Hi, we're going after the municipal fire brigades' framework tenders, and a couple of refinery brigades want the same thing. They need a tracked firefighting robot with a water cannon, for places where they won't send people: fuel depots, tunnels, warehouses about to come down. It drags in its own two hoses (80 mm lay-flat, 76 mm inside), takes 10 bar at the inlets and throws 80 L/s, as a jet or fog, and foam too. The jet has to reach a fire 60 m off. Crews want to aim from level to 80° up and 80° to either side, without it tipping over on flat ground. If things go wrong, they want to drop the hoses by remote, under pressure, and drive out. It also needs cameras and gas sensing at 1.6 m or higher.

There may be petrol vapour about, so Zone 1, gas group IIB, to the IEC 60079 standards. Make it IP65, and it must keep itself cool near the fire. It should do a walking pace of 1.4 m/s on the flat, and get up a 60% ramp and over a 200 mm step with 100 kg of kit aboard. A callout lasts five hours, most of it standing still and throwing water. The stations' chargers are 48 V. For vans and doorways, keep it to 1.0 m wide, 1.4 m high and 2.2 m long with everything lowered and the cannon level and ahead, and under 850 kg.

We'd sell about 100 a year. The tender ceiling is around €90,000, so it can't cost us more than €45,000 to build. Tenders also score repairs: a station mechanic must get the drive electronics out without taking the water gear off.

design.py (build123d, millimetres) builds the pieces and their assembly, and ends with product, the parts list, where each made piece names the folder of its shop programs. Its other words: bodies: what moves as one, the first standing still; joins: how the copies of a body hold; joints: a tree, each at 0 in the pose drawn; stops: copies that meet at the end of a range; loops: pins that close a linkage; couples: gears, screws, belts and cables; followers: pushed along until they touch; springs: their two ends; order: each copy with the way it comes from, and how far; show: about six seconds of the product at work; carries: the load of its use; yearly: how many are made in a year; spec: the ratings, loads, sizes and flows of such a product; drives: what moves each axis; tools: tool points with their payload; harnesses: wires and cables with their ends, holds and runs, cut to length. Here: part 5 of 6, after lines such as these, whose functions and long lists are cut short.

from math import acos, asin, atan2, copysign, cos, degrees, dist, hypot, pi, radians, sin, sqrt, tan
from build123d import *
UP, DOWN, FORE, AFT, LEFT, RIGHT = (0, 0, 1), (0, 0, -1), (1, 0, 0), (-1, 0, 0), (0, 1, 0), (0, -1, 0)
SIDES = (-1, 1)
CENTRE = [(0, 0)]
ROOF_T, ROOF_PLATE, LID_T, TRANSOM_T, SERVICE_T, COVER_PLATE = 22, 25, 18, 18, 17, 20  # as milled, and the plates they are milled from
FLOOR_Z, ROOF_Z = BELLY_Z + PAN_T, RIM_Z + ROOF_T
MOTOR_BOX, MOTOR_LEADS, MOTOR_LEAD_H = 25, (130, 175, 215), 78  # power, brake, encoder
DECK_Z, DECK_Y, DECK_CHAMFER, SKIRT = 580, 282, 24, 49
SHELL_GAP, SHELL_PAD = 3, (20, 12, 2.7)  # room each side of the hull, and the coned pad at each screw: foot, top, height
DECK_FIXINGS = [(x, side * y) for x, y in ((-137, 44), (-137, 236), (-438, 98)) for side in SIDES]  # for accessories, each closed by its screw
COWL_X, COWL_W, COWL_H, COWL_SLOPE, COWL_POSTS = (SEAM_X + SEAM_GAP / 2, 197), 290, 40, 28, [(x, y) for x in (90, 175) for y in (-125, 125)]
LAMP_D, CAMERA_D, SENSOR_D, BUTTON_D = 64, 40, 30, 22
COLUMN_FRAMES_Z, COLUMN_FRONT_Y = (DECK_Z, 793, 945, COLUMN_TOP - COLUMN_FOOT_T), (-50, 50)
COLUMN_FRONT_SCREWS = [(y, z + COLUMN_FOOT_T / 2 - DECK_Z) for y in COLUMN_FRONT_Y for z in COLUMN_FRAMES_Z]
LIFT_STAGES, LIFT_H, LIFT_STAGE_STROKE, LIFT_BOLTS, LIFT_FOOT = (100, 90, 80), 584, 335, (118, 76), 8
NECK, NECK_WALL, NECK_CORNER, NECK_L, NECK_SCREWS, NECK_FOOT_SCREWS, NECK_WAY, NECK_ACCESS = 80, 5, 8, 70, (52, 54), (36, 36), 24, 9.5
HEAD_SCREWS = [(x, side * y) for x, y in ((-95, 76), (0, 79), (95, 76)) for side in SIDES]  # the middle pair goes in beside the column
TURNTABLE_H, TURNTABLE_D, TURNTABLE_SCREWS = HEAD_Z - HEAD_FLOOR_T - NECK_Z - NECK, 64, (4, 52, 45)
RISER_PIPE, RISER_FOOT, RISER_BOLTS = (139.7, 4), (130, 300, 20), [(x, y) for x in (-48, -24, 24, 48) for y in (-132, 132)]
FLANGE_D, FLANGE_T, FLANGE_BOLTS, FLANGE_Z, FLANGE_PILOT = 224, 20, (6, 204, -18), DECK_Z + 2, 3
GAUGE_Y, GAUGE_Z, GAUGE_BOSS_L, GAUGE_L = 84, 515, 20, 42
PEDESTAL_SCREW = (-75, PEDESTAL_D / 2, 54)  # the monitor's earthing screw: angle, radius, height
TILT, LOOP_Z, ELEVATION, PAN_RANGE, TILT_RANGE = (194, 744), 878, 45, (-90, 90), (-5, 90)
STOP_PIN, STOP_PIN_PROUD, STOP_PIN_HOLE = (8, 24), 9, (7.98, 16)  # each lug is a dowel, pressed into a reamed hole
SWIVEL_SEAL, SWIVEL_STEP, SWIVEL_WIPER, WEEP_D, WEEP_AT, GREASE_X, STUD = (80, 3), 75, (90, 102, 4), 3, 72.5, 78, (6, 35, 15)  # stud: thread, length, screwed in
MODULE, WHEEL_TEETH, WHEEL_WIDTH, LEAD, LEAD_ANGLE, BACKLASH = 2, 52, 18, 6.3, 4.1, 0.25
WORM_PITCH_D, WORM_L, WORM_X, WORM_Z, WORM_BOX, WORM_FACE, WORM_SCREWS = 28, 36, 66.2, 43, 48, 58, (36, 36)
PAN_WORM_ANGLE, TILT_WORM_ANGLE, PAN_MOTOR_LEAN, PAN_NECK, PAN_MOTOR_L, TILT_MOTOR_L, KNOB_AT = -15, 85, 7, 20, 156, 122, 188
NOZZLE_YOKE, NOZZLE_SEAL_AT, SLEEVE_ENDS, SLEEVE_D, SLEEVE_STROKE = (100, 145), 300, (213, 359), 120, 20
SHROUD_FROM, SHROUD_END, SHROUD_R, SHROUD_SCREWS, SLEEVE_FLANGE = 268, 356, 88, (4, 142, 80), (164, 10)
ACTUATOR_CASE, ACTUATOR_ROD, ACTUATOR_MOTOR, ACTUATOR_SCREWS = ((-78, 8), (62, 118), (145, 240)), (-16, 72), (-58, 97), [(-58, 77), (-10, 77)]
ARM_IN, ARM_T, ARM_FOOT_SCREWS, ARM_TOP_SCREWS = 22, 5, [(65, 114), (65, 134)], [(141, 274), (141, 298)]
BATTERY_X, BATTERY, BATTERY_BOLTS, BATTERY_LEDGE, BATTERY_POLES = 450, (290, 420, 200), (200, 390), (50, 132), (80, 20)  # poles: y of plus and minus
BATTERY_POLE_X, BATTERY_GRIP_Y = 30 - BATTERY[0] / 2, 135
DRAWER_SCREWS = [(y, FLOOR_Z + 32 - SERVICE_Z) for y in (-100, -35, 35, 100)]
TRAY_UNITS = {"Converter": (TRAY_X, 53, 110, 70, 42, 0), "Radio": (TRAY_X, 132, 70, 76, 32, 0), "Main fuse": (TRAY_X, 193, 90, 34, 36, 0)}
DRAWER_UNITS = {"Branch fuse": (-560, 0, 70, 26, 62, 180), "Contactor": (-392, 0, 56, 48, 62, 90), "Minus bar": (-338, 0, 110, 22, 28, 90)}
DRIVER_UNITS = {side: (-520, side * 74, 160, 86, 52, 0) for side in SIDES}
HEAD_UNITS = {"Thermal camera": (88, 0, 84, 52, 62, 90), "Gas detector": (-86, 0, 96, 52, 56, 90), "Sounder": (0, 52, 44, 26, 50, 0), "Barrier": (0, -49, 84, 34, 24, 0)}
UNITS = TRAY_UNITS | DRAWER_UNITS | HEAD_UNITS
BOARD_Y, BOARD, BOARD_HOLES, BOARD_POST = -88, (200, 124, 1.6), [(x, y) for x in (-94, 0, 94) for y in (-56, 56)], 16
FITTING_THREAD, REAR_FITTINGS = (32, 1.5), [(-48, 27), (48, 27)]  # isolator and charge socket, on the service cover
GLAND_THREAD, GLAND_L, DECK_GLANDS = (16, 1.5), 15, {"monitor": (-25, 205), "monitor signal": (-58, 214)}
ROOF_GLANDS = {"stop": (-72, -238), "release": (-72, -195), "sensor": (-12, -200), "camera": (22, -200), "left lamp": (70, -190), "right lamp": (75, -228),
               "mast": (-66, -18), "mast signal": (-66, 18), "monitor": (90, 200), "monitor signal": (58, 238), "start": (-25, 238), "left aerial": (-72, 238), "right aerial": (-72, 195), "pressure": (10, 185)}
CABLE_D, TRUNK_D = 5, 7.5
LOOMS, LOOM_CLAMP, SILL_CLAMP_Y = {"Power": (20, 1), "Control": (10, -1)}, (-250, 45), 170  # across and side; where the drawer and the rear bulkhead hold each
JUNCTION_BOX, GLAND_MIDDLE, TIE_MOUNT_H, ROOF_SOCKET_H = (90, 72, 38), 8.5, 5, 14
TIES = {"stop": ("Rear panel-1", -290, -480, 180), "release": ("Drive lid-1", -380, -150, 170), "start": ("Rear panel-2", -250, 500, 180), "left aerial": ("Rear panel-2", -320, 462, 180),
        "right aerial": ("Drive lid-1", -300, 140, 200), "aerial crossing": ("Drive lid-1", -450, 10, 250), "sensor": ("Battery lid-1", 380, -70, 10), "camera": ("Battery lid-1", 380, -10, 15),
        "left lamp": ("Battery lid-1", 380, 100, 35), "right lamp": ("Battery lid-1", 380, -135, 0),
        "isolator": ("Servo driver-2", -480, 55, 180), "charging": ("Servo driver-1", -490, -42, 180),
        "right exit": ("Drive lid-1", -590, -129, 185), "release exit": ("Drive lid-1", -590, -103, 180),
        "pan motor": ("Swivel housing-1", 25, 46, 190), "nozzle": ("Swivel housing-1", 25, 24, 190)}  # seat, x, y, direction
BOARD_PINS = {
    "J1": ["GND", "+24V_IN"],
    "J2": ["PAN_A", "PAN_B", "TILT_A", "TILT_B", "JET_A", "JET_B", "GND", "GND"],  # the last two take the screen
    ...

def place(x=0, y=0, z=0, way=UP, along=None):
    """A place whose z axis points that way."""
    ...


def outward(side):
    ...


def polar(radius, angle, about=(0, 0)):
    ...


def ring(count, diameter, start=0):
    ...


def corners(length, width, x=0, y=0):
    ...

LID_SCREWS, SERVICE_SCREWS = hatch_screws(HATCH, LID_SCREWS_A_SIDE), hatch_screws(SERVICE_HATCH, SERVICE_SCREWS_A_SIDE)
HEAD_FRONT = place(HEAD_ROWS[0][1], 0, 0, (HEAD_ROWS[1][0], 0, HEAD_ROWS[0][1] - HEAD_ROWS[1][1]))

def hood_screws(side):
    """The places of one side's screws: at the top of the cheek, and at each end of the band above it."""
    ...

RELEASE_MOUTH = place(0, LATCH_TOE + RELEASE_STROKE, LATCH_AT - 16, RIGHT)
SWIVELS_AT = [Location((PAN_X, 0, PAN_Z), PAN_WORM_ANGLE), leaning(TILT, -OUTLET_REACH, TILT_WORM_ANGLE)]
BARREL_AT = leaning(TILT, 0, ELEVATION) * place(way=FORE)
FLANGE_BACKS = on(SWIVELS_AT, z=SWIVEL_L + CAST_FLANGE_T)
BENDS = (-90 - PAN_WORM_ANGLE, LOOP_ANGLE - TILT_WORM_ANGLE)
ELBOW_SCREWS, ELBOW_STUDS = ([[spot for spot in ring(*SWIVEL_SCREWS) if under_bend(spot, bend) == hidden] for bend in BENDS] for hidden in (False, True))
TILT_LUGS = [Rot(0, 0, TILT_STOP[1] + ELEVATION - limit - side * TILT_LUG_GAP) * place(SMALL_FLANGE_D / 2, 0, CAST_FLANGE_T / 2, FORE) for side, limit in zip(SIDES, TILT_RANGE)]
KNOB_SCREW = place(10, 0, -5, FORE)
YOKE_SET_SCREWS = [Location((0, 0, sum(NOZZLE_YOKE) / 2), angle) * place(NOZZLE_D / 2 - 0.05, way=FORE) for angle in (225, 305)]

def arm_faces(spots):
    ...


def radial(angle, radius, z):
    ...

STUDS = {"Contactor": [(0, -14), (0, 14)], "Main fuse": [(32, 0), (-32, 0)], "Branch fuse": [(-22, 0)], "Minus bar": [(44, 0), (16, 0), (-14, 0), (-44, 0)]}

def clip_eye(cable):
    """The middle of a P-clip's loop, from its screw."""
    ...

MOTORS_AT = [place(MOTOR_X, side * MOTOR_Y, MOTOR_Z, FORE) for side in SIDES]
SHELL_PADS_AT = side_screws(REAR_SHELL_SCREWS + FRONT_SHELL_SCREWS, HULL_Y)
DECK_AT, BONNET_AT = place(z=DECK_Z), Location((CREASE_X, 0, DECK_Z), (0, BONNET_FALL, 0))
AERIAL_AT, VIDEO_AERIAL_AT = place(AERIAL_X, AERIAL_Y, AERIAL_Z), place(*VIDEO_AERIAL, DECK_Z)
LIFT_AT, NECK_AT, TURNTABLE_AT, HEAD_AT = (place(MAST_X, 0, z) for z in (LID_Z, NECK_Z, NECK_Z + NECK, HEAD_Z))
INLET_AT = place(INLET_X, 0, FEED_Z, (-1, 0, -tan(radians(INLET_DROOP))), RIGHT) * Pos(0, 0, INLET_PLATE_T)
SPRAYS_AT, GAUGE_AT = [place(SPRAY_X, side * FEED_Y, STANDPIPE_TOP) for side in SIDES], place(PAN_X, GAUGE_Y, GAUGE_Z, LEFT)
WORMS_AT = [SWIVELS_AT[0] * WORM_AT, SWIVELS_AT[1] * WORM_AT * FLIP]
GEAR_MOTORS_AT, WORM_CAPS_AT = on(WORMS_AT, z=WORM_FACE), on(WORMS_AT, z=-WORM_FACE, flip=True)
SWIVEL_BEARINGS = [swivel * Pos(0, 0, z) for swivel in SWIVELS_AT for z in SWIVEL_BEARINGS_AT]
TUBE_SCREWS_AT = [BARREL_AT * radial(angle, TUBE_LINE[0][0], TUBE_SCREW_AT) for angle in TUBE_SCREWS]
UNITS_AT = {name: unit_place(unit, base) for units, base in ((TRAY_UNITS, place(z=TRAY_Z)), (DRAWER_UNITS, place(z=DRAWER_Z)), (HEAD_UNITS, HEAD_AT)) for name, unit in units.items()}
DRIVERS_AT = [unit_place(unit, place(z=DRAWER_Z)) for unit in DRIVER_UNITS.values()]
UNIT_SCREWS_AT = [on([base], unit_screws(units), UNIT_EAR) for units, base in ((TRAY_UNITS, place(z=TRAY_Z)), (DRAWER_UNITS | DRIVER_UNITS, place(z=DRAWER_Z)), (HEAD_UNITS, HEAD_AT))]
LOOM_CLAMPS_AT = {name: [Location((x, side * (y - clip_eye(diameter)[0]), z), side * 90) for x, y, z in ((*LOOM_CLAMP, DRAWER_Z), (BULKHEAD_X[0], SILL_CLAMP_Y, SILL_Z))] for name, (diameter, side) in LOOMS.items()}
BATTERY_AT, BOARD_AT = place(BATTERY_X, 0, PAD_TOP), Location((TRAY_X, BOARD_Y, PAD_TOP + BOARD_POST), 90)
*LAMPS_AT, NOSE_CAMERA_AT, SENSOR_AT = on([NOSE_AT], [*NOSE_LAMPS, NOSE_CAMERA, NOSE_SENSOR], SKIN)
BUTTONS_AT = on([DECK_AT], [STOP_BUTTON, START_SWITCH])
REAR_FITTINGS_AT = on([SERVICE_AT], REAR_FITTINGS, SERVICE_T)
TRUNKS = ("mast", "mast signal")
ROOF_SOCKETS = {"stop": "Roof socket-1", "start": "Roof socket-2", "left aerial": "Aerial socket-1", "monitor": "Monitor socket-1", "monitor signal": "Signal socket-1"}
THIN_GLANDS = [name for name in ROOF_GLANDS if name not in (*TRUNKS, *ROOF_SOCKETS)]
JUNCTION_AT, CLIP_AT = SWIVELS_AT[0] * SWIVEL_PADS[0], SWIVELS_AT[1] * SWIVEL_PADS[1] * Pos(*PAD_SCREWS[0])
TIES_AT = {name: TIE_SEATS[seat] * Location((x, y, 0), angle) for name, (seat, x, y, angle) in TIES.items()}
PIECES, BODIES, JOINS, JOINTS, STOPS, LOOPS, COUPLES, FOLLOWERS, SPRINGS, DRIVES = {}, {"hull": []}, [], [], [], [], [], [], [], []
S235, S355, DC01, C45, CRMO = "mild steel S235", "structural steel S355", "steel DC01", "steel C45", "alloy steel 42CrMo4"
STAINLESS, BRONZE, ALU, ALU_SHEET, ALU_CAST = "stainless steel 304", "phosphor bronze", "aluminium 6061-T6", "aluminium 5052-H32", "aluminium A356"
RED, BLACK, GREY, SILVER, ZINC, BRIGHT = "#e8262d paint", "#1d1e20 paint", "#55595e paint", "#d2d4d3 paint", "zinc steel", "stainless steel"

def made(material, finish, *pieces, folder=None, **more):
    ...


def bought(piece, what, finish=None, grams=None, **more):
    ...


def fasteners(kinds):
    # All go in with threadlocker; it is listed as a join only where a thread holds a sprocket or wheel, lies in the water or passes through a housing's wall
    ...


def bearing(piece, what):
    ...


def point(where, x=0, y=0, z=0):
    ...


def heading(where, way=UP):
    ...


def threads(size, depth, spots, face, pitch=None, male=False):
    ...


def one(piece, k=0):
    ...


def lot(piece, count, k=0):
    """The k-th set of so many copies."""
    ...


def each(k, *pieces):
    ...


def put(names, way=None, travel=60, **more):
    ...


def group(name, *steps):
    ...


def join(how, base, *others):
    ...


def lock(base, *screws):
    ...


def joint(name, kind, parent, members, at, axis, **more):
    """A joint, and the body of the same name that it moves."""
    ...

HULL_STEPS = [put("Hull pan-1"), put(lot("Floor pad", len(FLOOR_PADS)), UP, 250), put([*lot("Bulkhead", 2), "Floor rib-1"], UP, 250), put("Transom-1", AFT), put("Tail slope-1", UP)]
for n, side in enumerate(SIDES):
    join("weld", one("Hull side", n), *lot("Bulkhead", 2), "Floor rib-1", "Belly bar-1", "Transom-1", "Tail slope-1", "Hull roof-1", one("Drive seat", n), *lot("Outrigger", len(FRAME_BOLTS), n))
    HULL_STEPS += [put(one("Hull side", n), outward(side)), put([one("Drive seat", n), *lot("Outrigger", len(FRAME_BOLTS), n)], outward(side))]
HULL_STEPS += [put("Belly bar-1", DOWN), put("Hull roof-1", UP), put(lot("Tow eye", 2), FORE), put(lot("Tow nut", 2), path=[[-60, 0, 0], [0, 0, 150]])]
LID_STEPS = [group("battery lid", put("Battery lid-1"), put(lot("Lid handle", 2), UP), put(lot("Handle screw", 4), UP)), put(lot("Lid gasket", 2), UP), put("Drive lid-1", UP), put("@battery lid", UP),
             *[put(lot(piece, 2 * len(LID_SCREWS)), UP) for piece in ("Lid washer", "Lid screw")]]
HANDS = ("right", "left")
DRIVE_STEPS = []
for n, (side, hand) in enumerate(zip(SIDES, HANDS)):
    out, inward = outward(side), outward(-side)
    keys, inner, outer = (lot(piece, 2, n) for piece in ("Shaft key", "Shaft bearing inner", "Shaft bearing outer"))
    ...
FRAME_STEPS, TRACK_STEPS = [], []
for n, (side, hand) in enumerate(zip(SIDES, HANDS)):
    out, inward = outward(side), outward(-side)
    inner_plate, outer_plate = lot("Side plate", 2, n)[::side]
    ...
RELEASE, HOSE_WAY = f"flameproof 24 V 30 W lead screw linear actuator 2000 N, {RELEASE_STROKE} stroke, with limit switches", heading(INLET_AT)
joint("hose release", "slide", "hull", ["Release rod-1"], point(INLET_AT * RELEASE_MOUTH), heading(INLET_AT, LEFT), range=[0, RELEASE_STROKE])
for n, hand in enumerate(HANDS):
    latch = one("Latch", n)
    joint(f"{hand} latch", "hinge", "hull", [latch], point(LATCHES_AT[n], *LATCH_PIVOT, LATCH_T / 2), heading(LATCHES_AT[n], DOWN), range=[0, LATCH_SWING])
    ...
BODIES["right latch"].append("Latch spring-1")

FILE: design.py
lock("Riser foot-1", "Drain valve-1")
DRIVES.append({"joint": "hose release", "by": each(0, "Release case", "Release rod"), "rated": 2000, "peak": 2500, "speed": 5})
WATER_STEPS = [
    group("manifold", put("Riser foot-1"), put("Riser-1", UP), put("Gauge boss-1", LEFT), *[put(one("Branch pipe", n), (-1, side, 0)) for n, side in enumerate(SIDES)], put("Riser flange-1", UP),
          put(["Right feed-1", "Left feed-1"], AFT), put(lot("Standpipe", 2), UP), put("Saddle-1", AFT, 180), put(lot("Saddle foot", 2), DOWN), put("Inlet plate-1", HOSE_WAY),
          put(lot("Spray nozzle", 2), UP), put("Pressure sensor-1", LEFT), put("Drain valve-1", RIGHT)),
    put("@manifold", UP, 200), put(lot("Riser screw", len(RISER_BOLTS)) + lot("Saddle screw", 4), UP, 50)]
HOSE_STEPS = [
    *[group(f"{hand} inlet", put(one("Hose socket", n)), *map(put, lot("Socket plug", 2, n), (LEFT, RIGHT)),
            put(one("Tail seal", n), heading(INLET_AT, DOWN), 80), put([one("Check valve", n), *lot("Clapper", 2, n)], heading(INLET_AT, DOWN), 80))
      for n, hand in enumerate(HANDS)],
    put(lot("Socket seal", 2), HOSE_WAY), put([f"@{hand} inlet" for hand in HANDS], HOSE_WAY), put(lot("Socket screw", 8), HOSE_WAY, 140),
    put(["Release case-1", "Release rod-1"], HOSE_WAY), put(lot("Release screw", 4), HOSE_WAY, 130), put(lot("Hose tail", 2), HOSE_WAY, 80),
    *[group(f"{hand} latch", put(one("Latch post", n)), put(one("Latch", n), HOSE_WAY)) for n, hand in enumerate(HANDS)], put([f"@{hand} latch" for hand in HANDS], heading(INLET_AT, LEFT), 110),
    put(lot("Latch washer", 2), HOSE_WAY), put(lot("Latch screw", 2), HOSE_WAY, 120), put("Latch spring-1", HOSE_WAY)]

# ---- Lift and head
LIFT = "three-part telescopic column actuator 800 N, 670 stroke, IP66, with flameproof 24 V 60 W motor, self-locking lead screw, limit switches, and separate coiled through cables for power and signals on flameproof sockets"
TURNTABLE = "flameproof 24 V 5 W pan actuator with worm gearbox, limit switches and slip ring"
made("aluminium 6063-T6", "aluminium", "Mast neck")
made(ALU_SHEET, BLACK, "Head floor")
made(ALU_CAST, RED, "Head shell")
made("foam", "black rubber", "Head gasket")
bought("Neck cap", "silicone sealing cap for 80 x 80 x 5 tube", "black rubber", material="silicone")
bought("Lift base", LIFT, "aluminium", 5500)
bought("Lift middle", LIFT, "aluminium", 2500)
bought("Lift top", LIFT, "aluminium", 2200, threads=threads(5, 13, corners(*NECK_FOOT_SCREWS), place(z=LIFT_H)))
bought("Turntable case", TURNTABLE, BLACK, 450)
bought("Turntable output", TURNTABLE, BLACK, 150, threads=threads(4, 7, ring(*TURNTABLE_SCREWS), place(z=TURNTABLE_H)))
bought("Vent membrane", "water-repellent sintered stainless vent gauze 84 x 26", "blackened steel", 5, material=STAINLESS)
fasteners({"Lift screw": "ISO4762 M8x16", "Neck screw": "ISO4762 M5x16", "Turntable screw": "ISO4762 M5x12", "Floor screw": "ISO4762 M4x10", "Head screw": "ISO7380 M4x12", "Crown screw": "ISO7380 M4x6"})
joint("lift", "slide", "hull", ["Lift middle-1"], point(LIFT_AT, z=LIFT_H / 2), UP, range=[0, LIFT_STAGE_STROKE])
joint("mast", "slide", "lift", each(0, "Lift top", "Mast neck", "Turntable case") + lot("Neck cap", 2) + lot("Neck screw", 4) + lot("Turntable screw", 4), point(LIFT_AT, z=LIFT_H / 2), UP, range=[0, LIFT_STAGE_STROKE])
joint("head", "hinge", "mast", each(0, "Turntable output", "Head floor", "Head gasket", "Head shell") + lot("Floor screw", 4) + lot("Vent membrane", 4) + lot("Crown screw", 6) + lot("Head screw", len(HEAD_SCREWS)), point(HEAD_AT), UP, range=[-180, 180])
COUPLES.append({"follows": "mast", "drive": "lift", "ratio": 1, "between": ["Lift top-1", "Lift middle-1"], "unit": True})
DRIVES += [{"joint": "lift", "by": ["Lift base-1", "Lift middle-1"], "rated": 1600, "peak": 2000, "speed": 12.5},  # at the middle stage: the top has half the force and twice the speed
           {"joint": "head", "by": ["Turntable case-1", "Turntable output-1"], "rated": 3, "peak": 6, "speed": 30}]
join("glue", "Head shell-1", *lot("Vent membrane", 4))
lock("Head shell-1", *lot("Crown screw", 6))
join("glue", "Mast neck-1", "Lift top-1", "Turntable case-1")  # flange sealant, as under the head's floor
join("glue", "Turntable output-1", "Head floor-1")
join("press", "Mast neck-1", *lot("Neck cap", 2))
LIFT_STEPS = [put(each(0, "Lift base", "Lift middle", "Lift top"), UP, 200), put(lot("Lift screw", 4), UP), put("Mast neck-1", UP), put(lot("Neck screw", 4), UP, 110),
              put(["Turntable case-1", "Turntable output-1"], UP), put(lot("Turntable screw", 4), UP, 80), *[put(one("Neck cap", n), outward(side)) for n, side in enumerate(SIDES)]]

# ---- Shell: two sections, TIG stitched from inside, dressed and powder coated
made(DC01, RED, "Rear deck", "Middle deck", "Bonnet", "Rear panel", "Front panel", "Seam strap", "Tail panel", "Nose panel", "Column", "Column front")
made(S235, RED, "Column frame", "Deck tab")
made(DC01, GREY, "Hood", "Hood cheek", "Cowl", "Cowl wing")
made(DC01, BLACK, "Aerial bracket")
made("acetal (POM)", "black plastic", "Steady pad")
bought("Shell pad", "nylon cone washer M6, {} / {} x {}".format(*SHELL_PAD), "black plastic", material="PA6")
bought("Hood nut", "CLINCH M5")
bought("Deck nut", "CLINCH M5")
bought("Cowl post", f"STANDOFF M5x{COWL_H}")
fasteners({"Seam screw": "ISO7380 M6x8", "Shell screw": "ISO7380 M6x16", "Trim screw": "ISO7380 M5x10", "Bracket screw": "ISO7380 M5x12", "Bracket nut": "ISO4032 M5",
           "Column screw": "ISO7380 M5x8", "Column front screw": "ISO7380 M4x8", "Deck screw": "ISO7380 M5x8", "Steady screw": "ISO7380 M6x16"})
join("weld", "Rear deck-1", "Tail panel-1", *lot("Rear panel", 2))
join("weld", "Tail panel-1", *lot("Rear panel", 2))
join("weld", "Bonnet-1", "Middle deck-1", "Nose panel-1")
for n in (0, 1):
    join("weld", one("Front panel", n), "Middle deck-1", "Bonnet-1", "Nose panel-1", one("Seam strap", n))
join("glue", "Hull roof-1", *lot("Shell pad", len(SHELL_PADS_AT)))
join("weld", "Column-1", *lot("Column frame", len(COLUMN_FRAMES_Z)))
join("weld", "Hood-1", *lot("Hood cheek", 2))
join("press", "Bonnet-1", *lot("Hood nut", 3))
join("press", "Middle deck-1", *lot("Cowl post", 4))
join("press", "Rear deck-1", *lot("Cowl post", 4, 1), *lot("Deck nut", len(DECK_FIXINGS)))
join("weld", "Middle deck-1", *lot("Deck tab", 2))
COLUMN_STEPS = [
    group("column", put("Column-1"), put(lot("Column frame", len(COLUMN_FRAMES_Z)), FORE, 160), put(lot("Steady pad", 2), FORE, 120),
          *[put(lot("Steady screw", 2, n), outward(side)) for n, side in enumerate(SIDES)], put("Column front-1", FORE), put(lot("Column front screw", len(COLUMN_FRONT_SCREWS)), FORE))]
REAR_SHELL_STEPS = [put("Rear deck-1"), put(lot("Rear panel", 2), DOWN, 120), put("Tail panel-1", DOWN, 260), put(lot("Cowl post", 4, 1) + lot("Deck nut", len(DECK_FIXINGS)), DOWN),
                    put(lot("Deck screw", len(DECK_FIXINGS)), UP), put("@column", UP), put(lot("Column screw", 4), DOWN), put("Aerial bracket-1", AFT), put(lot("Bracket screw", 2), FORE), put(lot("Bracket nut", 2), AFT, 100)]
FRONT_SHELL_STEPS = [put("Middle deck-1"), put("Bonnet-1", FORE), put(lot("Front panel", 2), DOWN, 120), put(lot("Seam strap", 2) + lot("Deck tab", 2), AFT), put("Nose panel-1", DOWN, 220),
                     put(lot("Hood nut", 3), heading(BONNET_AT, DOWN)), put(lot("Cowl post", 4), DOWN), put("@hood", heading(BONNET_AT), 140), put(lot("Trim screw", 3), heading(BONNET_AT)),
                     put("Cowl-1", UP), put(lot("Trim screw", 7)[3:], UP)]
SHELL_SCREW_STEPS = [put(lot("Shell screw", 6, n) + lot("Seam screw", 3, n), outward(side), 18) for n, side in enumerate(SIDES)] + [put(lot("Seam screw", 2, 3), UP)]

# ---- Monitor. Each worm gives 52:1 at about 45%: pan 3 Nm at 208 rpm makes 70 Nm at 24 degrees a second, tilt 7 Nm at 61 rpm makes 160 Nm at 7.
# The gear motors give 60% of the power that they are named for: they draw 4.5 and 3.1 A, and 7.1 and 4.7 at peak.
# The robot stands against the recoil by its weight alone, over the whole of pan and tilt: 3000 Nm about the rear wheels and 3300 sideways, against 2860 Nm
# from the loss-free 3600 N with the barrel right down. The rated jet's 2760 N make 2190 Nm, which the robot stands up to 17 degrees nose-up; the inclinometer warns from 10.
JET, UPSTREAM = heading(BARREL_AT), heading(BARREL_AT, DOWN)
ACTUATOR = "flameproof 24 V 30 W lead screw linear actuator 2000 N, 20 stroke, with limit switches and a through lead for the camera"
made(ALU, BLACK, "Pedestal", "Swivel spigot", "Nozzle yoke", "Nozzle sleeve", "Baffle")
made(ALU, "anodised aluminium", "Swivel housing", "Seal ring", "Worm cap")
made(ALU, SILVER, "Nozzle body")
made(ALU_CAST, SILVER, "Riser elbow", "Water loop", "Outlet elbow")
made(BRONZE, "bronze", "Worm wheel")
made("stainless steel 420", BRIGHT, "Worm")
made("stainless steel 303", BRIGHT, "Baffle stem", "Spider")
made("aluminium 3003-H14", "#2b2e33 paint", "Nozzle shroud", "Foam cone", "Foam tube")
made(ALU_SHEET, BLACK, "Camera arm")
bearing("Swivel bearing", "sealed four-point contact thin-section ball bearing 85x110x13")  # the water's thrust is 5 kN
bearing("Worm bearing", "angular contact ball bearing 7202 B-2RS 15x35x11")  # face to face; the worm's thrust is 4.6 kN at peak
for piece, size, rubber in (("Pedestal seal", "110x4", "EPDM"), ("Joint seal", "80x3", "EPDM"), ("Running seal", "80x3", "NBR"), ("Sleeve seal", "85x3", "NBR")):  # the last two are greased
    bought(piece, f"ORING {size}", material=f"rubber {rubber}")
bought("Swivel wiper", "lip seal 90x102x4", "black rubber", material="rubber NBR")
bought("Grease nipple", "grease nipple DIN 71412 A M6", BRIGHT, material=STAINLESS, threads=threads(6, 5.5, CENTRE, place(), male=True))
bought("Cone screw", "knurled thumb screw DIN 653 M5 x 20", BRIGHT, material=STAINLESS, threads=threads(5, 20, CENTRE, place(), male=True))
bought("Cone nut", "CLINCH M5")
bought("Stop pin", "hardened stainless dowel pin ISO 8734, {} x {}".format(*STOP_PIN), BRIGHT, material="stainless steel 420")
bought("Swivel key", "parallel key DIN 6885 A 6x6x22", "steel", material=STAINLESS)
bought("Worm key", "parallel key DIN 6885 A 4x4x16", "steel", material=STAINLESS)
bought("Circlip", "retaining clip DIN 471 85x3", "blackened steel", material="spring steel", flexible=True)
for axis, rating, grams in (("Pan", "flameproof 24 V 108 W right-angle gear motor 3 Nm 208 rpm with multi-turn absolute Hall encoder", 1600), ("Tilt", "flameproof 24 V 75 W right-angle gear motor 7 Nm 61 rpm with multi-turn absolute Hall encoder and override shaft", 1200)):
    bought(f"{axis} motor", rating, BLACK, grams)
    bought(f"{axis} output", rating, "blackened steel", 260)
bought("Hand knob", "aluminium star knob 62 with square bore and M4 cross hole", BLACK, 90, threads=threads(4, 6.5, CENTRE, KNOB_SCREW))
bought("Nozzle actuator", ACTUATOR, BLACK, 850, threads=threads(6, -12, ACTUATOR_SCREWS, place(z=NOZZLE_YOKE[1])))
bought("Nozzle rod", ACTUATOR, BRIGHT, 70, threads=threads(6, 15, [ACTUATOR_ROD], place(z=SHROUD_FROM)))
bought("Aim camera", "flameproof video camera 12 V 3 W", BLACK, 700, threads=[t for face in arm_faces(ARM_TOP_SCREWS) for t in threads(5, 10, CENTRE, face)])
fasteners({"Flange bolt": "ISO10642 M10x55", "Spigot screw": "ISO10642 M6x25", "Elbow screw": "ISO10642 M6x25", "Worm cap screw": "ISO10642 M5x16", "Pan screw": "ISO4762 M5x80",
           "Tilt screw": "ISO4762 M5x60", "Stem screw": "ISO4762 M12x35", "Baffle screw": "ISO4762 M12x40", "Yoke set screw": "ISO4026 M8x10", "Actuator screw": "ISO4762 M6x55",
           "Elbow stud": f"ROD M6x{STUD[1]}", "Elbow nut": "ISO4032 M6", "Stop screw": "ISO4762 M6x10", "Tilt stop": "ISO4762 M8x12", "Housing plug": "ISO4026 M8x10",
           "Pedestal screw": "ISO7380 M6x10", "Rod screw": "ISO10642 M6x25", "Shroud screw": "ISO7380 M6x12", "Tube screw": "ISO7380 M5x12", "Tube nut": "ISO4032 M5", "Arm screw": "ISO7380 M5x12", "Knob set screw": "ISO4026 M4x6"})
joint("pan", "hinge", "hull",
      each(0, "Riser elbow", "Water loop", "Pan motor", "Tilt motor", "Tilt stop", "Housing plug")
      + [name for piece in ("Swivel housing", "Swivel wiper", "Grease nipple", "Seal ring", "Running seal", "Worm cap") for name in lot(piece, 2)]
      + [name for piece in ("Swivel bearing outer", "Worm bearing outer", "Pan screw", "Tilt screw", "Elbow stud", "Elbow nut") for name in lot(piece, 4)]
      + lot("Worm cap screw", 8) + lot("Elbow screw", 12) + lot("Joint seal", 2, 1),
      point(SWIVELS_AT[0]), UP, range=list(PAN_RANGE))
joint("tilt", "hinge", "pan",
      each(0, "Outlet elbow", "Nozzle body", "Spider", "Baffle stem", "Stem screw", "Baffle", "Baffle screw", "Nozzle yoke", "Nozzle actuator", "Aim camera")
      + each(1, "Swivel spigot", "Swivel key", "Worm wheel", "Circlip", "Joint seal") + lot("Swivel bearing inner", 2, 1) + lot("Spigot screw", 24)[8:] + ["Joint seal-5", "Sleeve seal-1"]
      + lot("Stop pin", 2) + lot("Yoke set screw", 2) + lot("Actuator screw", 2) + lot("Camera arm", 2) + lot("Arm screw", 8),
      point(SWIVELS_AT[1]), RIGHT, range=[limit - ELEVATION for limit in TILT_RANGE])
joint("pattern", "slide", "tilt", each(0, "Nozzle sleeve", "Nozzle rod", "Rod screw", "Nozzle shroud", "Foam cone", "Foam tube")
      + lot("Shroud screw", 4) + lot("Cone screw", 4) + lot("Cone nut", 4) + lot("Tube screw", 3) + lot("Tube nut", 3),
      point(BARREL_AT, z=NOZZLE_SEAL_AT), JET, range=[-SLEEVE_STROKE, 0])
DRIVES += [{"joint": "pan", "by": ["Pan motor-1", "Pan output-1"], "rated": 70, "peak": 110, "speed": 24},
           {"joint": "tilt", "by": ["Tilt motor-1", "Tilt output-1"], "rated": 160, "peak": 240, "speed": 7},
           {"joint": "pattern", "by": ["Nozzle actuator-1", "Nozzle rod-1"], "rated": 2000, "peak": 2500, "speed": 5}]
for k in (0, 1):
    STOPS += [{"joint": "pan", "at": PAN_RANGE[k], "between": ["Swivel housing-1", one("Stop screw", k)]},
              {"joint": "tilt", "at": TILT_RANGE[k] - ELEVATION, "between": [one("Stop pin", k), "Tilt stop-1"]}]
lock("Baffle stem-1", "Stem screw-1", "Baffle screw-1")
join("weld", "Riser elbow-1", "Water loop-1")  # 720 Nm of twist, 590 of bending and the water's thrust make 23 MPa in its throat
join("press", "Foam cone-1", *lot("Cone nut", 4))
join("press", "Swivel spigot-2", *lot("Stop pin", 2))


def swivel(n, axis, base, riders):
    """Lists one swivel with its worm drive, and gives the steps that build it on its base."""
    name, up, along = axis.lower(), heading(SWIVELS_AT[n]), [heading(WORMS_AT[n], way) for way in (UP, DOWN)]
    spigot, housing, worm = each(n, "Swivel spigot", "Swivel housing", "Worm")
    big, small = ([each(2 * n + k, f"{piece} bearing inner", f"{piece} bearing outer") for k in (0, 1)] for piece in ("Swivel", "Worm"))
    joint(f"{name} worm", "hinge", "pan", [worm, one("Worm key", n), f"{axis} output-1", *lot("Worm bearing inner", 2, n), *riders], point(WORMS_AT[n]), along[0])
    COUPLES.append({"follows": f"{name} worm", "drive": name, "ratio": -WHEEL_TEETH, "between": [worm, one("Worm wheel", n)]})
    join("press", spigot, *lot("Swivel bearing inner", 2, n))
    join("snap", *each(n, "Seal ring", "Running seal"))
    join("press", worm, *lot("Worm bearing inner", 2, n))
    join("press", housing, one("Swivel wiper", n))
    return [group(f"{name} housing", put(housing), put([one("Swivel wiper", n), ("Housing plug-1", "Tilt stop-1")[n]], heading(SWIVELS_AT[n], DOWN)), put([one("Grease nipple", n), *lot("Elbow stud", 2, n)], up)),
            group(f"{name} seal", put(one("Seal ring", n)), put(one("Running seal", n), heading(SWIVELS_AT[n], DOWN))),
            group(f"{name} swivel", put(base), put(one("Joint seal", n), up), put(spigot, up), put(lot("Spigot screw", 8, n), up, 110), put(f"@{name} housing", up, 100), put(big[0], up, 100),
                  put(one("Swivel key", n), path=[heading(SWIVELS_AT[n], (5, 0, 0)), heading(SWIVELS_AT[n], (0, 0, 70))]), put(one("Worm wheel", n), up, 80), put(big[1], up), put(one("Circlip", n), up),
                  put(f"@{name} seal", up), put(worm, along[0], 126, lead=LEAD, at=point(WORMS_AT[n])), put(small[0], along[0], 70), put(small[1], along[1], 30), put(one("Worm cap", n), along[1], 20),
                  put(lot("Worm cap screw", 4, n), along[1], 30))]


def motor_steps(n, axis):
    return [put(one("Worm key", n), heading(WORMS_AT[n], FORE)), put([f"{axis} motor-1", f"{axis} output-1"], heading(WORMS_AT[n])), put(lot(f"{axis} screw", 4), heading(WORMS_AT[n]), 90)]


def flange_steps(n):
    """Six screws go straight in; an open spanner brings a nut under the bend from each side."""
    sides = [copysign(90, sin(atan2(y, x) - radians(BENDS[n]))) for x, y in ELBOW_STUDS[n]]
    return [*[put(nut, path=[heading(FLANGE_BACKS[n], move) for move in ((0, 0, 8.8), (*polar(60, BENDS[n] + side), 0), (0, 0, 200))]) for nut, side in zip(lot("Elbow nut", 2, n), sides)],
            put(lot("Elbow screw", 6, n), heading(FLANGE_BACKS[n]), 200)]

MONITOR_STEPS = [
    *swivel(0, "Pan", "Pedestal-1", []), *swivel(1, "Tilt", "Outlet elbow-1", ["Hand knob-1", "Knob set screw-1"]),
    group("stem", put("Baffle stem-1"), put("Spider-1", UPSTREAM), put("Stem screw-1", UPSTREAM)),
    group("nozzle", put("Nozzle body-1"), put("@stem", UPSTREAM, 300), put("Baffle-1", JET), put("Baffle screw-1", JET, 80)),
    group("sleeve", put("Nozzle sleeve-1"), put("Nozzle shroud-1", UPSTREAM, 160), put(lot("Shroud screw", 4), UPSTREAM), put(lot("Cone screw", 4), UPSTREAM)),
    group("barrel", put("Foam cone-1"), put(lot("Cone nut", 4), JET, 300), put("Foam tube-1", JET), *[put(one("Tube screw", n), heading(at)) for n, at in enumerate(TUBE_SCREWS_AT)],
          *[put(one("Tube nut", n), path=[heading(at, (0, 0, -40)), heading(BARREL_AT, (0, 0, 320))]) for n, at in enumerate(TUBE_SCREWS_AT)]),
    group("camera", put("Nozzle yoke-1"), *[step for n, side in enumerate(SIDES) for step in (put(one("Camera arm", n), outward(-side)), put(lot("Arm screw", 2, n), outward(-side)))],
          put("Aim camera-1", heading(BARREL_AT, FORE)), *[put(lot("Arm screw", 2, n + 2), outward(-side)) for n, side in enumerate(SIDES)],
          put(["Nozzle actuator-1", "Nozzle rod-1"], JET), put(lot("Actuator screw", 2), UPSTREAM, 70)),
    group("tilt drive", put("@tilt swivel"), *[put(one("Stop pin", k), heading(SWIVELS_AT[1] * lug), 30) for k, lug in enumerate(TILT_LUGS)], *motor_steps(1, "Tilt")),
    group("monitor", put("Riser elbow-1"), put("Water loop-1", RIGHT), put("Joint seal-4", LEFT, 10),
          put("@tilt drive", path=[[0, 22, 0], heading(WORMS_AT[1], (0, 0, -320))]), *flange_steps(1), put("Hand knob-1", heading(WORMS_AT[1])), put("Knob set screw-1", heading(WORMS_AT[1], FORE), 20),
          put("Joint seal-5", JET), put("@nozzle", JET), put(lot("Spigot screw", 8, 2), JET, 280), put("@camera", JET, 260),
          *[put(one("Yoke set screw", n), heading(BARREL_AT * screw), 20) for n, screw in enumerate(YOKE_SET_SCREWS)],
          put("Sleeve seal-1", JET), put("@sleeve", JET, 160), put("Rod screw-1", JET, 120), put("@barrel", JET, 120)),
    put("Pedestal seal-1", UP), put("@pan swivel", UP), put(lot("Flange bolt", FLANGE_BOLTS[0]) + lot("Stop screw", 2), UP, 240), put("Pedestal screw-1", heading(radial(*PEDESTAL_SCREW)), 20),
    *[put(one("Cowl wing", n), outward(side)) for n, side in enumerate(SIDES)], put(lot("Trim screw", 11)[7:], UP, 200),
    *motor_steps(0, "Pan"), put("Joint seal-3", UP), put("@monitor", UP, 260), *flange_steps(0)]

# ---- Electrics
made(ALU_SHEET, "aluminium", "Tray", "Driver plate")
made("FR4", "green", "Controller board")
bought("Battery", "lithium iron phosphate battery pack 48 V 100 Ah with BMS, protection, thermistors and two sunk handles", "#27456e paint", 46000)
bought("Contactor", "sealed DC contactor 200 A, coil 24 V 4 W", "black plastic", 450)
bought("Main fuse", "fuse holder with MEGA fuse 150 A 58 V", "black plastic", 130)
bought("Minus bar", "insulated bus bar 250 A with four M8 studs", "black plastic", 200)
bought("Branch fuse", "two-way fuse block with an M8 feed stud and two fuses 58 V: 30 A for charging, 20 A for the converter", "black plastic", 60)
bought("Converter", "DC-DC converter 48 V to 24 V 720 W with remote enable", "aluminium", 600)
bought("Radio", "control and video radio 12 V 8 W with three video inputs and two aerial ports", "aluminium", 250)
bought("Servo driver", "servo driver 48 V 75 A, 180 A peak, with 80 A input fuse, I2t limit, CAN, precharge and brake output", BLACK, 1300)
# The head is open to the gas. Its 12 V reach only the flameproof camera and the encapsulated barrier, in sheathed cable; detector and sounder each hang on one of the barrier's safe channels.
bought("Thermal camera", "flameproof (Ex d IIB) thermal and daylight camera 12 V 4 W with flameproof M8 socket", BLACK, 650)
bought("Barrier", "encapsulated two-channel safety barrier Ex mb [ib] IIB with flameproof M8 socket: each channel fused, zener clamped at 13 V and limited to 230 mA, with RS-485", "#2456a8 plastic", 130)
bought("Gas detector", "intrinsically safe (Ex ib IIB) six-gas detector with temperature and humidity sensor 12 V 2 W RS-485", "aluminium", 420)
bought("Sounder", "intrinsically safe (Ex ib IIB) piezo sounder and intercom 12 V 2 W RS-485", "black plastic", 90)
bought("Thermal window", "germanium window 32 x 3", "blackened steel", 13, material="glass")
bought("Camera window", "toughened glass window 32 x 3", "clear", 6, material="glass")
bought("Junction box", "six-way terminal box IP67 with a screen between motor and signal terminals, potted once wired", "black plastic", 350)
bought("Cable clip", "cushioned P-clip 5", BLACK, 4)
for name, (diameter, _) in LOOMS.items():
    bought(f"{name} clamp", f"cushioned P-clip {diameter}", BLACK, diameter)
bought("Tie mount", "self-adhesive cable tie mount 20 x 20", "black plastic", 1, material="PA6")
bought("Board post", f"STANDOFF M3x{BOARD_POST}")
for piece, size in (("Cable gland", CABLE_D), ("Trunk gland", TRUNK_D)):
    bought(piece, f"flameproof cable gland M16 x 1.5 for {size} mm cable, with face seal", "nickel", 35, threads=threads(16, GLAND_L, CENTRE, place(), 1.5, male=True))
for piece, kind in (("Roof socket", "M12 4-pin"), ("Aerial socket", "SMA"), ("Monitor socket", "M17 6-pin"), ("Signal socket", "M12 8-pin")):
    bought(piece, f"flameproof potted {kind} bulkhead socket M16 x 1.5 with lead and face seal, IP67", "nickel", 30, threads=threads(16, GLAND_L, CENTRE, place(), 1.5, male=True))
for piece, what, finish, grams, thread in (
        ("Aerial", "whip aerial, bulkhead mount", "black plastic", 70, 16), ("Video aerial", "2.4 GHz whip aerial, bulkhead mount", "nickel", 30, 16),
        ("Lamp", "flameproof LED lamp 24 V 15 W", "chrome", 380, LAMP_D),
        ("Nose camera", "flameproof video camera 12 V 3 W, panel mount", BLACK, 220, CAMERA_D), ("Obstacle sensor", "encapsulated (Ex mb) ultrasonic obstacle sensor 12 V 1 W RS-485", BLACK, 90, SENSOR_D),
        ("Stop button", "flameproof emergency stop button 24 V 10 A, latching, normally closed", "#c81414 plastic", 60, BUTTON_D), ("Start switch", "flameproof rotary start switch 60 V 2 A", "black plastic", 50, BUTTON_D),
        ("Isolator", "flameproof battery isolator switch 58 V 250 A, IP67 with flange seal", "black plastic", 300, FITTING_THREAD[0]), ("Charge socket", "flameproof charging socket 58 V 32 A with cap, IP67 with flange seal", "black plastic", 120, FITTING_THREAD[0])):
    bought(piece, what, finish, grams, threads=threads(thread, 16, CENTRE, place(), 1.5, male=True))
for piece, thread in (("Gland nut", 16), ("Lamp nut", LAMP_D), ("Camera nut", CAMERA_D), ("Sensor nut", SENSOR_D), ("Button nut", BUTTON_D)):
    bought(piece, f"panel nut M{thread} x 1.5", "nickel", material="brass C360", threads=threads(thread, 4, CENTRE, place(z=4), 1.5))
fasteners({"Pad screw": "ISO4762 M8x16", "Unit screw": "ISO4762 M4x8", "Board screw": "ISO4762 M3x8", "Junction screw": "ISO4762 M5x20", "Clip screw": "ISO7380 M5x10",
           "Drawer screw": "ISO4762 M6x12", "Clamp screw": "ISO7380 M5x6"})
UNIT_SCREWS = iter(lot("Unit screw", sum(map(len, UNIT_SCREWS_AT))))
TRAY_SCREWS, DRAWER_UNIT_SCREWS, HEAD_UNIT_SCREWS = ([next(UNIT_SCREWS) for _ in places] for places in UNIT_SCREWS_AT)
BODIES["head"] += each(0, *HEAD_UNITS, "Thermal window", "Camera window") + HEAD_UNIT_SCREWS
BODIES["pan"] += each(0, "Junction box", "Cable clip", "Clip screw") + lot("Junction screw", 2)
join("press", "Tray-1", *lot("Board post", 6))
join("glue", "Head shell-1", "Thermal window-1", "Camera window-1")
for k, (seat, *_) in enumerate(TIES.values()):
    join("glue", seat, one("Tie mount", k))


def tie_mounts(word):
    return [one("Tie mount", k) for k, (seat, *_) in enumerate(TIES.values()) if word in seat]


BODIES["pan"] += tie_mounts("housing")
ORDER = [
    *HULL_STEPS, *DRIVE_STEPS,
    group("tray", put("Tray-1"), put(lot("Board post", 6), DOWN), put("Controller board-1", UP), put(lot("Board screw", 6), UP), put(each(0, *TRAY_UNITS), UP), put(TRAY_SCREWS, UP, 90)),
    put("@tray", path=[[0, 0, 80], [40, 0, 0], [0, 0, 200]]), put(lot("Pad screw", 4, 1), UP, 260),
    put([*lot("Cable gland", len(THIN_GLANDS)), *lot("Trunk gland", len(TRUNKS)), *ROOF_SOCKETS.values()], UP),
    group("drivers", put("Service cover-1"), put(["Isolator-1", "Charge socket-1"], AFT), put("Service gasket-1", FORE), put("Driver plate-1", FORE), put(lot("Drawer screw", len(DRAWER_SCREWS)), FORE),
          put(lot("Servo driver", 2) + each(0, *DRAWER_UNITS, "Power clamp", "Control clamp"), UP), put([*DRAWER_UNIT_SCREWS, *lot("Clamp screw", 4)[::2], *tie_mounts("driver")], UP)),
    put("@drivers", AFT, 440), put(lot("Service screw", len(SERVICE_SCREWS)), AFT),
    *[put(names, path=[[0, 0, 40], [-40, 0, 0], [0, 0, 200]]) for names in (each(1, "Power clamp", "Control clamp"), lot("Clamp screw", 4)[1::2])],
    put("Battery-1", UP, 260), put(lot("Pad screw", 4), UP, 260),
    *LID_STEPS, put(tie_mounts("lid"), UP), *WATER_STEPS, *LIFT_STEPS, *COLUMN_STEPS, *[put(lot("Shell pad", 6, n), outward(side)) for n, side in enumerate(SIDES)],
    group("rear shell", *REAR_SHELL_STEPS, put(["Stop button-1", "Start switch-1", *lot("Trunk gland", 2, 1), "Aerial-1", "Video aerial-1"], UP), put(lot("Button nut", 2) + lot("Gland nut", 4), DOWN, 80),
          put(tie_mounts("panel"), DOWN, 200)),
    put("@rear shell", UP, 820),  # with the head off and its leads unplugged, it also lifts past the monitor when that is panned 65 to 70 degrees left
    *MONITOR_STEPS, put(tie_mounts("housing"), heading(JUNCTION_AT), 400), put("Junction box-1", heading(JUNCTION_AT)), put(lot("Junction screw", 2), heading(JUNCTION_AT)), put("Cable clip-1", heading(CLIP_AT), 20), put("Clip screw-1", heading(CLIP_AT), 20),
    group("hood", put("Hood-1"), put(lot("Hood cheek", 2), DOWN)),
    group("front shell", *FRONT_SHELL_STEPS, put(["Nose camera-1", "Obstacle sensor-1", *lot("Lamp", 2)], FORE, 80), put(["Camera nut-1", "Sensor nut-1", *lot("Lamp nut", 2)], AFT, 80)),
    put("@front shell", FORE, 750), *SHELL_SCREW_STEPS,
    put("Head floor-1", UP), put(lot("Floor screw", 4), UP), put(each(0, *HEAD_UNITS), UP), put(HEAD_UNIT_SCREWS, UP, 80),
    group("head shell", put("Head shell-1"), put(["Thermal window-1", "Camera window-1"], heading(HEAD_FRONT)),
          *[put(one("Crown screw", k), heading(at), 20) for k, at in enumerate(hood_screws(-1) + hood_screws(1))],
          *[put(lot("Vent membrane", 2, n), path=[[0, -side * 50, 0], [0, 0, -100]]) for n, side in enumerate(SIDES)]),
    put("Head gasket-1", UP, 100), put("@head shell", UP, 100), *[put(screw, DOWN, 20) for screw in lot("Head screw", len(HEAD_SCREWS))],
    *HOSE_STEPS, *FRAME_STEPS, *TRACK_STEPS]

# ---- Wiring
# 48 V, 135 A: battery > main fuse 150 A > isolator > contactor > two servo drivers, all in 35 mm2. Each driver has its own 80 A fuse, and holds its motor's 25 mm2 phases to 65 A without end.
# 48 V: isolator > branch fuses > converter (10 A, fused 20), which the start switch enables, and charge socket (20 A, fused 30).
# 24 V, 18 A of the converter's 30, fused 20 A: converter > J1. Six bridges run pan, tilt and nozzle (J2, junction box), lift and head (J3, the lift's power cable) and the hose release (J4); lamps on J5 and J6.
# 24 V, 2 A, through the stop button (J9): contactor coil (J10), the drivers' logic and brake supply (J11, J12), and the bridges' relay. Pressing it stops all drives.
# 12 V, 0.8 A of 2: processor and radio (J13). A second 12 V, 1.5 A of 2: Hall encoders and aiming camera (J15), the head's units (J16), nose camera (J7), obstacle sensor (J8), pressure sensor (J14).
# Each supply that leaves the hull has a self-resetting fuse of its own. The sensors speak RS-485, so the drivers' CAN bus stays inside.
# Motor current and signals reach monitor and mast in cables of their own; video, encoders and bus each have a screened twisted pair.
# Lugs are crimped on the bench. Every stud and plug lies on the tray, under the open battery hatch, or on the drawer, whose leads have slack to follow it out.
HARNESSES, COLOURS = [], "red black white blue brown grey yellow green orange violet pink turquoise".split()
AMPS = {"PAN": 4.5, "TILT": 3.1, "JET": 1.3, "LIFT": 2.5, "HEAD": 0.2, "RELEASE": 1.3, "+12V": 0.8, "+12V_AIM": 0.35, "+12V_HEAD": 0.8, "+12V_NOSE": 0.25, "GND": 0.8,
        "+24V_STOP": 1.8, "+24V_RUN": 1.8, "+24V_LAMPS": 0.7, "LAMPS": 0.7}
FREE_LENGTHS = {
    "battery plus": [175], "power loom": [150, 350, 200, 210, 162, 470, 89, 105, 246, 134, 125], "isolator out": [205], "branch feed": [119], "board supply": [115], "charging": [60, 190, 95, 49, 50],
    "control loom": [160, 155, 155, 162, 470, 180, 280, 325], "radio": [430], "right aerial": [370, 285, 215, 215, 195],
    **{f"{hand} {what}": [length] for hand in HANDS for what, length in (("drive plus", 122), ("drive minus", 91), ("phases", 450), ("brake", 480), ("encoder", 510))},
    "stop": [460], "start": [360], "left aerial": [360], "shell stop": [260, 280], "shell start": [285, 320], "shell left aerial": [295, 305], "pressure": [385, 185],
    "release": [450, 360, 225, 195], "right lamp": [395, 375, 420], "left lamp": [360, 490, 420], "camera": [395, 465, 420], "sensor": [410, 470, 420],
    "mast": [355, 215], "mast signal": [610, 220], "neck": [58], "thermal camera": [59], "barrier": [140], "gas detector": [50], "sounder": [75],
    "monitor": [390], "monitor signal": [555], "shell monitor": [200, 540], "shell monitor signal": [210, 550], "pan motor": [110, 245], "tilt motor": [200], "nozzle": [110, 175, 480], "aim camera": [218, 84]}


def terminal(piece, by, at, out, frame=Location(), **more):
    turned = {word: heading(frame, more[word]) for word in more.keys() & {"row"}}
    return {"on": piece, "by": by, "at": point(frame, *at), "out": heading(frame, tuple(Vector(out).normalized())), **more, **turned}


def unit_top(name, by, x, y, **more):
    return terminal(one(name), by, (x, y, UNITS[name][4]), UP, UNITS_AT[name], row=FORE, **more)


def stud(name, k, angle, stacked=0):
    return terminal(one(name), "ring M8", (*STUDS[name][k], UNITS[name][4] + stacked), polar(1, angle - UNITS[name][5]), UNITS_AT[name], row=UP)


def grip(gland, at, along=UP):
    return {"by": gland, "at": list(at), "along": list(along)}


def roof_gland(name):
    return grip(one("Trunk gland", TRUNKS.index(name)) if name in TRUNKS else one("Cable gland", THIN_GLANDS.index(name)), (*ROOF_GLANDS[name], ROOF_Z + GLAND_MIDDLE))


def tie(name, diameter=CABLE_D):
    return {"tie": one("Tie mount", list(TIES).index(name)), "at": point(TIES_AT[name], z=TIE_MOUNT_H + diameter / 2 + 0.3), "along": heading(TIES_AT[name], FORE)}


def wires(size, amps, *nets):
    return {"wires": [[net, f"a.{k + 1}", f"b.{k + 1}", f"{size} {'black' if net == 'GND' else 'red' if net == '+24V_IN' else COLOURS[k]}", amps] for k, net in enumerate(nets)]}


def cable(kind, nets, diameter=CABLE_D, ends="ab"):
    count = f"{(len(nets) + 1) // 2}x2" if "pair" in kind else len(nets)
    amps = [AMPS.get(net.removesuffix("_A").removesuffix("_B"), 0.05) for net in nets]
    cores = [[net, str(k + 1), str(k + 1), COLOURS[k] + " 0.75 mm2" * (amps[k] > 3), amps[k]] for k, net in enumerate(nets)]
    return {"cables": [{"kind": f"{count}x{kind}", "d": diameter, "from": ends[0], "to": ends[1], "cores": cores}]}


def loom(name, ends, holds, runs, conductors, after="@drivers", braided=()):
    """A harness whose runs name ends, holds and points in turn."""
    lengths, laid = iter(FREE_LENGTHS.get(name, [0] * 9)), []
    for run in runs:
        via = [item for stop in run[:-1] for item in ([stop, next(lengths)] if isinstance(stop, str) else [list(stop)])] + run[-1:]
        laid.append({"via": via, "cover": "braid"} if run[0] in braided else via)
    HARNESSES.append({"name": name, "after": after, "ends": ends, "holds": holds, "runs": laid, **conductors})


def link(name, start, way, finish, conductors, after="@drivers"):
    """A harness from one end to another, past the points and holds of its way."""
    holds = {f"h{k}": stop for k, stop in enumerate(way) if isinstance(stop, dict)}
    loom(name, {"a": start, "b": finish}, holds, [["a", *[f"h{k}" if isinstance(stop, dict) else stop for k, stop in enumerate(way)], "b"]], conductors, after)


def service_loop(name):
    """The holds and the trunk of a loom from the tray to the drawer: its arch pays out 280."""
    (diameter, side), (x, y) = LOOMS[name], LOOM_CLAMP
    drawer, sill = (grip(one(f"{name} clamp", k), point(at, *clip_eye(diameter)), AFT) for k, at in enumerate(LOOM_CLAMPS_AT[name]))
    arch = [(x + 50, side * y, 270), (x + 67, side * (y + SILL_CLAMP_Y) / 2, 350), (x + 84, side * SILL_CLAMP_Y, 275)]
    return {"fork": {"at": [40, side * SILL_CLAMP_Y, 235], "along": list(AFT)}, "sill": sill, "drawer": drawer}, ["fork", "sill", *arch[::-1], "drawer"]


def socket(reference, **more):
    return {"board": "Controller board-1", "ref": reference, "keyed": "numbered sleeve", **more}


def through_roof(name, reference, way, finish, kind, diameter=CABLE_D):
    link(name, socket(reference, fitted_in_place=True), [roof_gland(name), *way], finish, cable(kind, BOARD_PINS[reference], diameter))


# Power
MAIN, PHASE, BRANCH = "35 mm2 silicone", "25 mm2 silicone", "4 mm2 silicone"
PAIRS = "0.25 pair-screened robot cable"
BATTERY_LUGS = [terminal("Battery-1", "ring M8", (BATTERY_POLE_X, y, BATTERY_LEDGE[1]), polar(1, 165), BATTERY_AT, row=UP, after="Battery-1") for y in BATTERY_POLES]
ISOLATOR_POLES = [terminal("Isolator-1", "ferrule", (x, 0, -50), DOWN, REAR_FITTINGS_AT[0]) for x in (-8, 8)]
link("battery plus", BATTERY_LUGS[0], [], stud("Main fuse", 0, 275), wires(MAIN, 135, "BAT+"), "Battery-1")
holds, trunk = service_loop("Power")
loom("power loom",
     {"fuse": stud("Main fuse", 1, 180), "battery": BATTERY_LUGS[1], "plus": unit_top("Converter", "ferrule", -42, 22), "minus": unit_top("Converter", "ferrule", -42, 10),
      "bar": stud("Minus bar", 1, 30), "return": stud("Minus bar", 2, 20), "isolator": ISOLATOR_POLES[0], "branch": unit_top("Branch fuse", "spade 6.3", 6, 0)},
     holds | {"tie": tie("isolator", 14)},
     [*[[end, "fork"] for end in ("fuse", "battery", "plus", "minus")], trunk, ["drawer", "bar"], ["drawer", "return"], ["drawer", (-335, 58, 232), (-400, 58, 255), "tie", "isolator"], ["tie", "branch"]],
     {"wires": [["FUSED+", "fuse.1", "isolator.1", f"{MAIN} red", 135], ["GND", "battery.1", "bar.1", f"{MAIN} black", 135],
                ["CONVERTER+", "branch.1", "plus.1", f"{BRANCH} red", 10], ["GND", "return.1", "minus.1", f"{BRANCH} black", 10]]}, braided=["fork"])
link("isolator out", stud("Contactor", 1, 160), [], ISOLATOR_POLES[1], wires(MAIN, 135, "+48V"))
link("branch feed", stud("Contactor", 1, 205, 3), [], stud("Branch fuse", 0, -20), wires(MAIN, 20, "+48V"))
link("board supply", unit_top("Converter", "ferrule", 20, -20, pitch=8), [], socket("J1"), wires("AWG12 silicone", 18, *BOARD_PINS["J1"]))
loom("charging", {"plus": unit_top("Branch fuse", "spade 6.3", 24, 0), "minus": stud("Minus bar", 3, 235, 3),
                  **{end: terminal("Charge socket-1", "ferrule", (x, 0, -36), DOWN, REAR_FITTINGS_AT[1]) for end, x in (("in", -6), ("out", 6))}},
     {"tie": tie("charging"), "fork": {"at": [-575, -45, 250], "along": list(AFT)}}, [["plus", "fork"], ["minus", (-400, -55, 255), "tie", "fork"], ["fork", "in"], ["fork", "out"]],
     {"wires": [["CHARGE+", "plus.1", "in.1", f"{BRANCH} red", 20], ["GND", "minus.1", "out.1", f"{BRANCH} black", 20]]})

# Track drives
holds, trunk = service_loop("Control")
ends = {"J10": socket("J10"), "coil": terminal("Contactor-1", "Micro-Fit 2x1", (-28, -12, 44), AFT, UNITS_AT["Contactor"], row=LEFT)}
cables = cable("0.25 cable", BOARD_PINS["J10"], 4, list(ends))["cables"]
for n, (side, hand) in enumerate(zip(SIDES, HANDS)):
    driver, plug, (_, _, length, _, height, _) = one("Servo driver", n), f"J{11 + n}", DRIVER_UNITS[side]
    front = lambda y, z, **more: terminal(driver, "ferrule", (length / 2, side * y, z), FORE, DRIVERS_AT[n], **more)
    top = lambda by, x, y: terminal(driver, by, (x, side * y, height), UP, DRIVERS_AT[n], row=FORE, keyed="numbered sleeve")
    link(f"{hand} drive plus", stud("Contactor", 0, side * 80, 3 * n), [(-385, side * 72, 214)], front(14, 42), wires(MAIN, 65, "DRIVE+"))
    link(f"{hand} drive minus", stud("Minus bar", 3 - 3 * n, side * 165), [], front(-24, 22), wires(MAIN, 65, "GND"))
    ends |= {plug: socket(plug), hand: top("Micro-Fit 2x2", 68, 4)}
    cables += cable("0.25 pair-screened cable", BOARD_PINS[plug], ends=(plug, hand))["cables"]
    for x, (what, finish, way, conductors, more) in zip(MOTOR_LEADS, (
            ("phases", front(22, 14, row=LEFT, pitch=12), [(-310, 90, 306), (-258, 100, 250), (-330, 100, 185)], wires(PHASE, 65, *[f"{hand} {phase}" for phase in "UVW"]), {"pitch": 12}),
            ("brake", top("Micro-Fit 2x1", 48, 30), [(-350, 100, 345), (-560, 105, 320)], cable("0.5 cable", [f"{hand} brake{pole}" for pole in "+-"]), {}),
            ("encoder", top("Micro-Fit 2x3", 68, 30), [(-320, 120, 350), (-550, 120, 330)], cable("0.14 screened cable", [f"{hand} encoder {core}" for core in ("5V", "0V", "MA+", "MA-", "SLO+", "SLO-")]), {}))):
        link(f"{hand} {what}", terminal(one("Track motor", n), "lead", (-side * MOTOR_BOX, MOTOR_LEAD_H, x), (-side, 0, 0), MOTORS_AT[n], row=UP, **more), [(u, side * v, w) for u, v, w in way], finish, conductors)
loom("control loom", ends, holds, [*[[plug, "fork"] for plug in ("J10", "J11", "J12")], trunk, ["drawer", (-335, -75, 222), "coil"], ["drawer", (-335, -62, 238), (-415, -75, 275), "right"],
                                   ["drawer", (-320, -30, 235), (-400, 30, 285), "left"]], {"cables": cables}, braided=["fork"])

# Radio, switches, lamps and the nose, whose leads have slack to be unplugged with the front shell drawn 180 forward
link("radio", socket("J13"), [(240, -130, 300), (232, 70, 310)], unit_top("Radio", "Micro-Fit 2x4", 8, -22), cable("0.25 screened cable", BOARD_PINS["J13"], 6.5))
COAX = {"cables": [{"kind": "coax RG58", "d": CABLE_D, "from": "a", "to": "b"}]}
AERIAL_PORTS = [unit_top("Radio", "SMA", -22, 10 + side * 12, fitted_in_place=True) for side in SIDES]
link("right aerial", AERIAL_PORTS[0], [roof_gland("right aerial"), (-125, 190, 445), tie("right aerial"), tie("aerial crossing"), tie("right exit"), (-650, -165, 378), (-672, -195, 358)],
     terminal("Aerial-1", "SMA", (0, 0, -16), DOWN, AERIAL_AT), COAX)
BUTTON_POLES = [terminal(piece, "ferrule", (0, 0, -40), DOWN, at, row=LEFT, pitch=6) for piece, at in zip(each(0, "Stop button", "Start switch"), BUTTONS_AT)]
# The rear shell is wired on the bench, and plugs into five sockets at its open front. Its two monitor leads get their plugs after threading, and arch to the junction box to take up the pan.
MONITOR_WAYS = {name: [grip(one("Trunk gland", len(TRUNKS) + k), (x, y, DECK_Z + GLAND_MIDDLE)), (x + 7, y - 5, 820), (x + 47, y - 59, 905)] for k, (name, (x, y)) in enumerate(DECK_GLANDS.items())}
box_socket = lambda plug, x: terminal("Junction box-1", plug, (x, -48, 19), RIGHT, JUNCTION_AT, after="Junction box-1", fitted_in_place=True)
for name, start, plug, finish, conductors in (
        ("stop", socket("J9", fitted_in_place=True), "M12 4", BUTTON_POLES[0], cable("0.5 cable", BOARD_PINS["J9"])),
        ("start", unit_top("Converter", "ferrule", -15, 24, pitch=5), "M12 4", BUTTON_POLES[1], cable("0.5 cable", ["ENABLE", "ENABLE_RETURN"])),
        ("left aerial", AERIAL_PORTS[1], "SMA", terminal("Video aerial-1", "SMA", (0, 0, -16), DOWN, VIDEO_AERIAL_AT), COAX),
        ("monitor", socket("J2", fitted_in_place=True), "M17 6", box_socket("M17 6", 0), cable("0.34 screened robot cable", BOARD_PINS["J2"][:6], TRUNK_D)),
        ("monitor signal", socket("J15", fitted_in_place=True), "M12 8", box_socket("M12 8", -30), cable(PAIRS, BOARD_PINS["J15"], TRUNK_D))):
    at = place(*ROOF_GLANDS[name], ROOF_Z)
    link(name, start, [], terminal(ROOF_SOCKETS[name], "lead", (0, 0, -ROOF_T), DOWN, at), conductors)
    link(f"shell {name}", terminal(ROOF_SOCKETS[name], plug, (0, 0, ROOF_SOCKET_H), UP, at, after="@rear shell", keyed="numbered sleeve"), MONITOR_WAYS.get(name) or [tie(name)], finish, conductors, tie_mounts("panel")[0])
through_roof("release", "J4", [(-120, -192, 445), tie("release"), tie("release exit"), (-650, -60, 392)], terminal("Release case-1", "lead", (0, RELEASE_MOUTH.position.Y, 25), RIGHT, INLET_AT), "0.5 cable")
through_roof("pressure", "J14", [], terminal("Pressure sensor-1", "M8 4", (0, 0, GAUGE_L), UP, GAUGE_AT), "0.25 screened cable")
for name, reference, piece, at, depth, kind in (("right lamp", "J6", "Lamp-1", LAMPS_AT[0], 55, "0.5 cable"), ("left lamp", "J5", "Lamp-2", LAMPS_AT[1], 55, "0.5 cable"),
                                                ("camera", "J7", "Nose camera-1", NOSE_CAMERA_AT, 60, "0.25 screened cable"), ("sensor", "J8", "Obstacle sensor-1", SENSOR_AT, 50, "0.25 screened cable")):
    x, y = ROOF_GLANDS[name]
    through_roof(name, reference, [(x + 55, y + 12, 450), tie(name)], terminal(piece, "M12 4", (0, 0, -depth), DOWN, at, keyed="numbered sleeve"), kind)

# Lift and head
for name, reference, plug, kind in (("mast", "J3", "M12 power 4", "0.75 screened cable"), ("mast signal", "J16", "M12 8", PAIRS)):
    through_roof(name, reference, [], terminal("Lift base-1", plug, (LIFT_STAGES[0] / 2, ROOF_GLANDS[name][1], 85), FORE, LIFT_AT), kind, TRUNK_D)

loom("neck", {"a": terminal("Lift top-1", "M8 8", (0, 0, 0), UP, NECK_AT, row=FORE), "b": terminal("Turntable case-1", "lead", (0, 0, 0), DOWN, TURNTABLE_AT, row=FORE, pitch=1)}, {},
     [["a", point(NECK_AT, 8, 0, 55), "b"]], wires("AWG26 PTFE", 0.8, *BOARD_PINS["J3"][2:], *BOARD_PINS["J16"]), "Turntable case-1", ["a"])
BUS_NETS, (_, _, _, width, height, _) = BOARD_PINS["J16"][:4], HEAD_UNITS["Barrier"]
for name, spot, finish, nets in (("Thermal camera", (-3, 2), ((0, HEAD_UNITS["Thermal camera"][3] / 2, 34), LEFT), BUS_NETS[:2] + BOARD_PINS["J16"][4:]), ("Barrier", (2, -6), ((0, -10, height), UP), BUS_NETS)):
    link(name.lower(), terminal("Turntable output-1", "lead", (*spot, TURNTABLE_H), UP, TURNTABLE_AT), [], terminal(one(name), "M8 4", *finish, UNITS_AT[name], keyed="numbered sleeve"),
         cable("0.14 pair-screened cable", nets, 4), one(name))
for name, x in (("Gas detector", -30), ("Sounder", -14)):
    link(name.lower(), terminal("Barrier-1", "lead", (x, width / 2, 14), LEFT, UNITS_AT["Barrier"], row=FORE, pitch=1.5), [],
         terminal(one(name), "JST PH 4", (-10, -HEAD_UNITS[name][3] / 2, 30), RIGHT, UNITS_AT[name], row=FORE), wires("AWG26", 0.2, *[f"{name.lower()} safe {net}" for net in BUS_NETS]), one(name))

# Monitor: one hanging loop takes up the tilt
box_lead = lambda at, out: terminal("Junction box-1", "lead", at, out, JUNCTION_AT)
motor_cable = lambda axis: cable("0.34 pair-screened cable", [f"{axis}_A", f"{axis}_B", "+12V_AIM", "GND", f"{axis}_HALL"])
CAMERA_NETS = ["+12V_AIM", "GND", "VIDEO_AIM", "VIDEO_RETURN"]
link("pan motor", box_lead((45, -3, 19), FORE), [(160, 48, 736), tie("pan motor"), (128, -70, 700), (118, -100, 655), (98, -114, 645)], terminal("Pan motor-1", "lead", (0, -WORM_BOX / 2, PAN_NECK + 26), RIGHT, GEAR_MOTORS_AT[0]), motor_cable("PAN"), "Clip screw-1")
link("tilt motor", box_lead((34, -48, 19), RIGHT), [(108, 20, 815)], terminal("Tilt motor-1", "lead", (0, WORM_BOX / 2, 30), LEFT, GEAR_MOTORS_AT[1]), motor_cable("TILT"), "Clip screw-1")
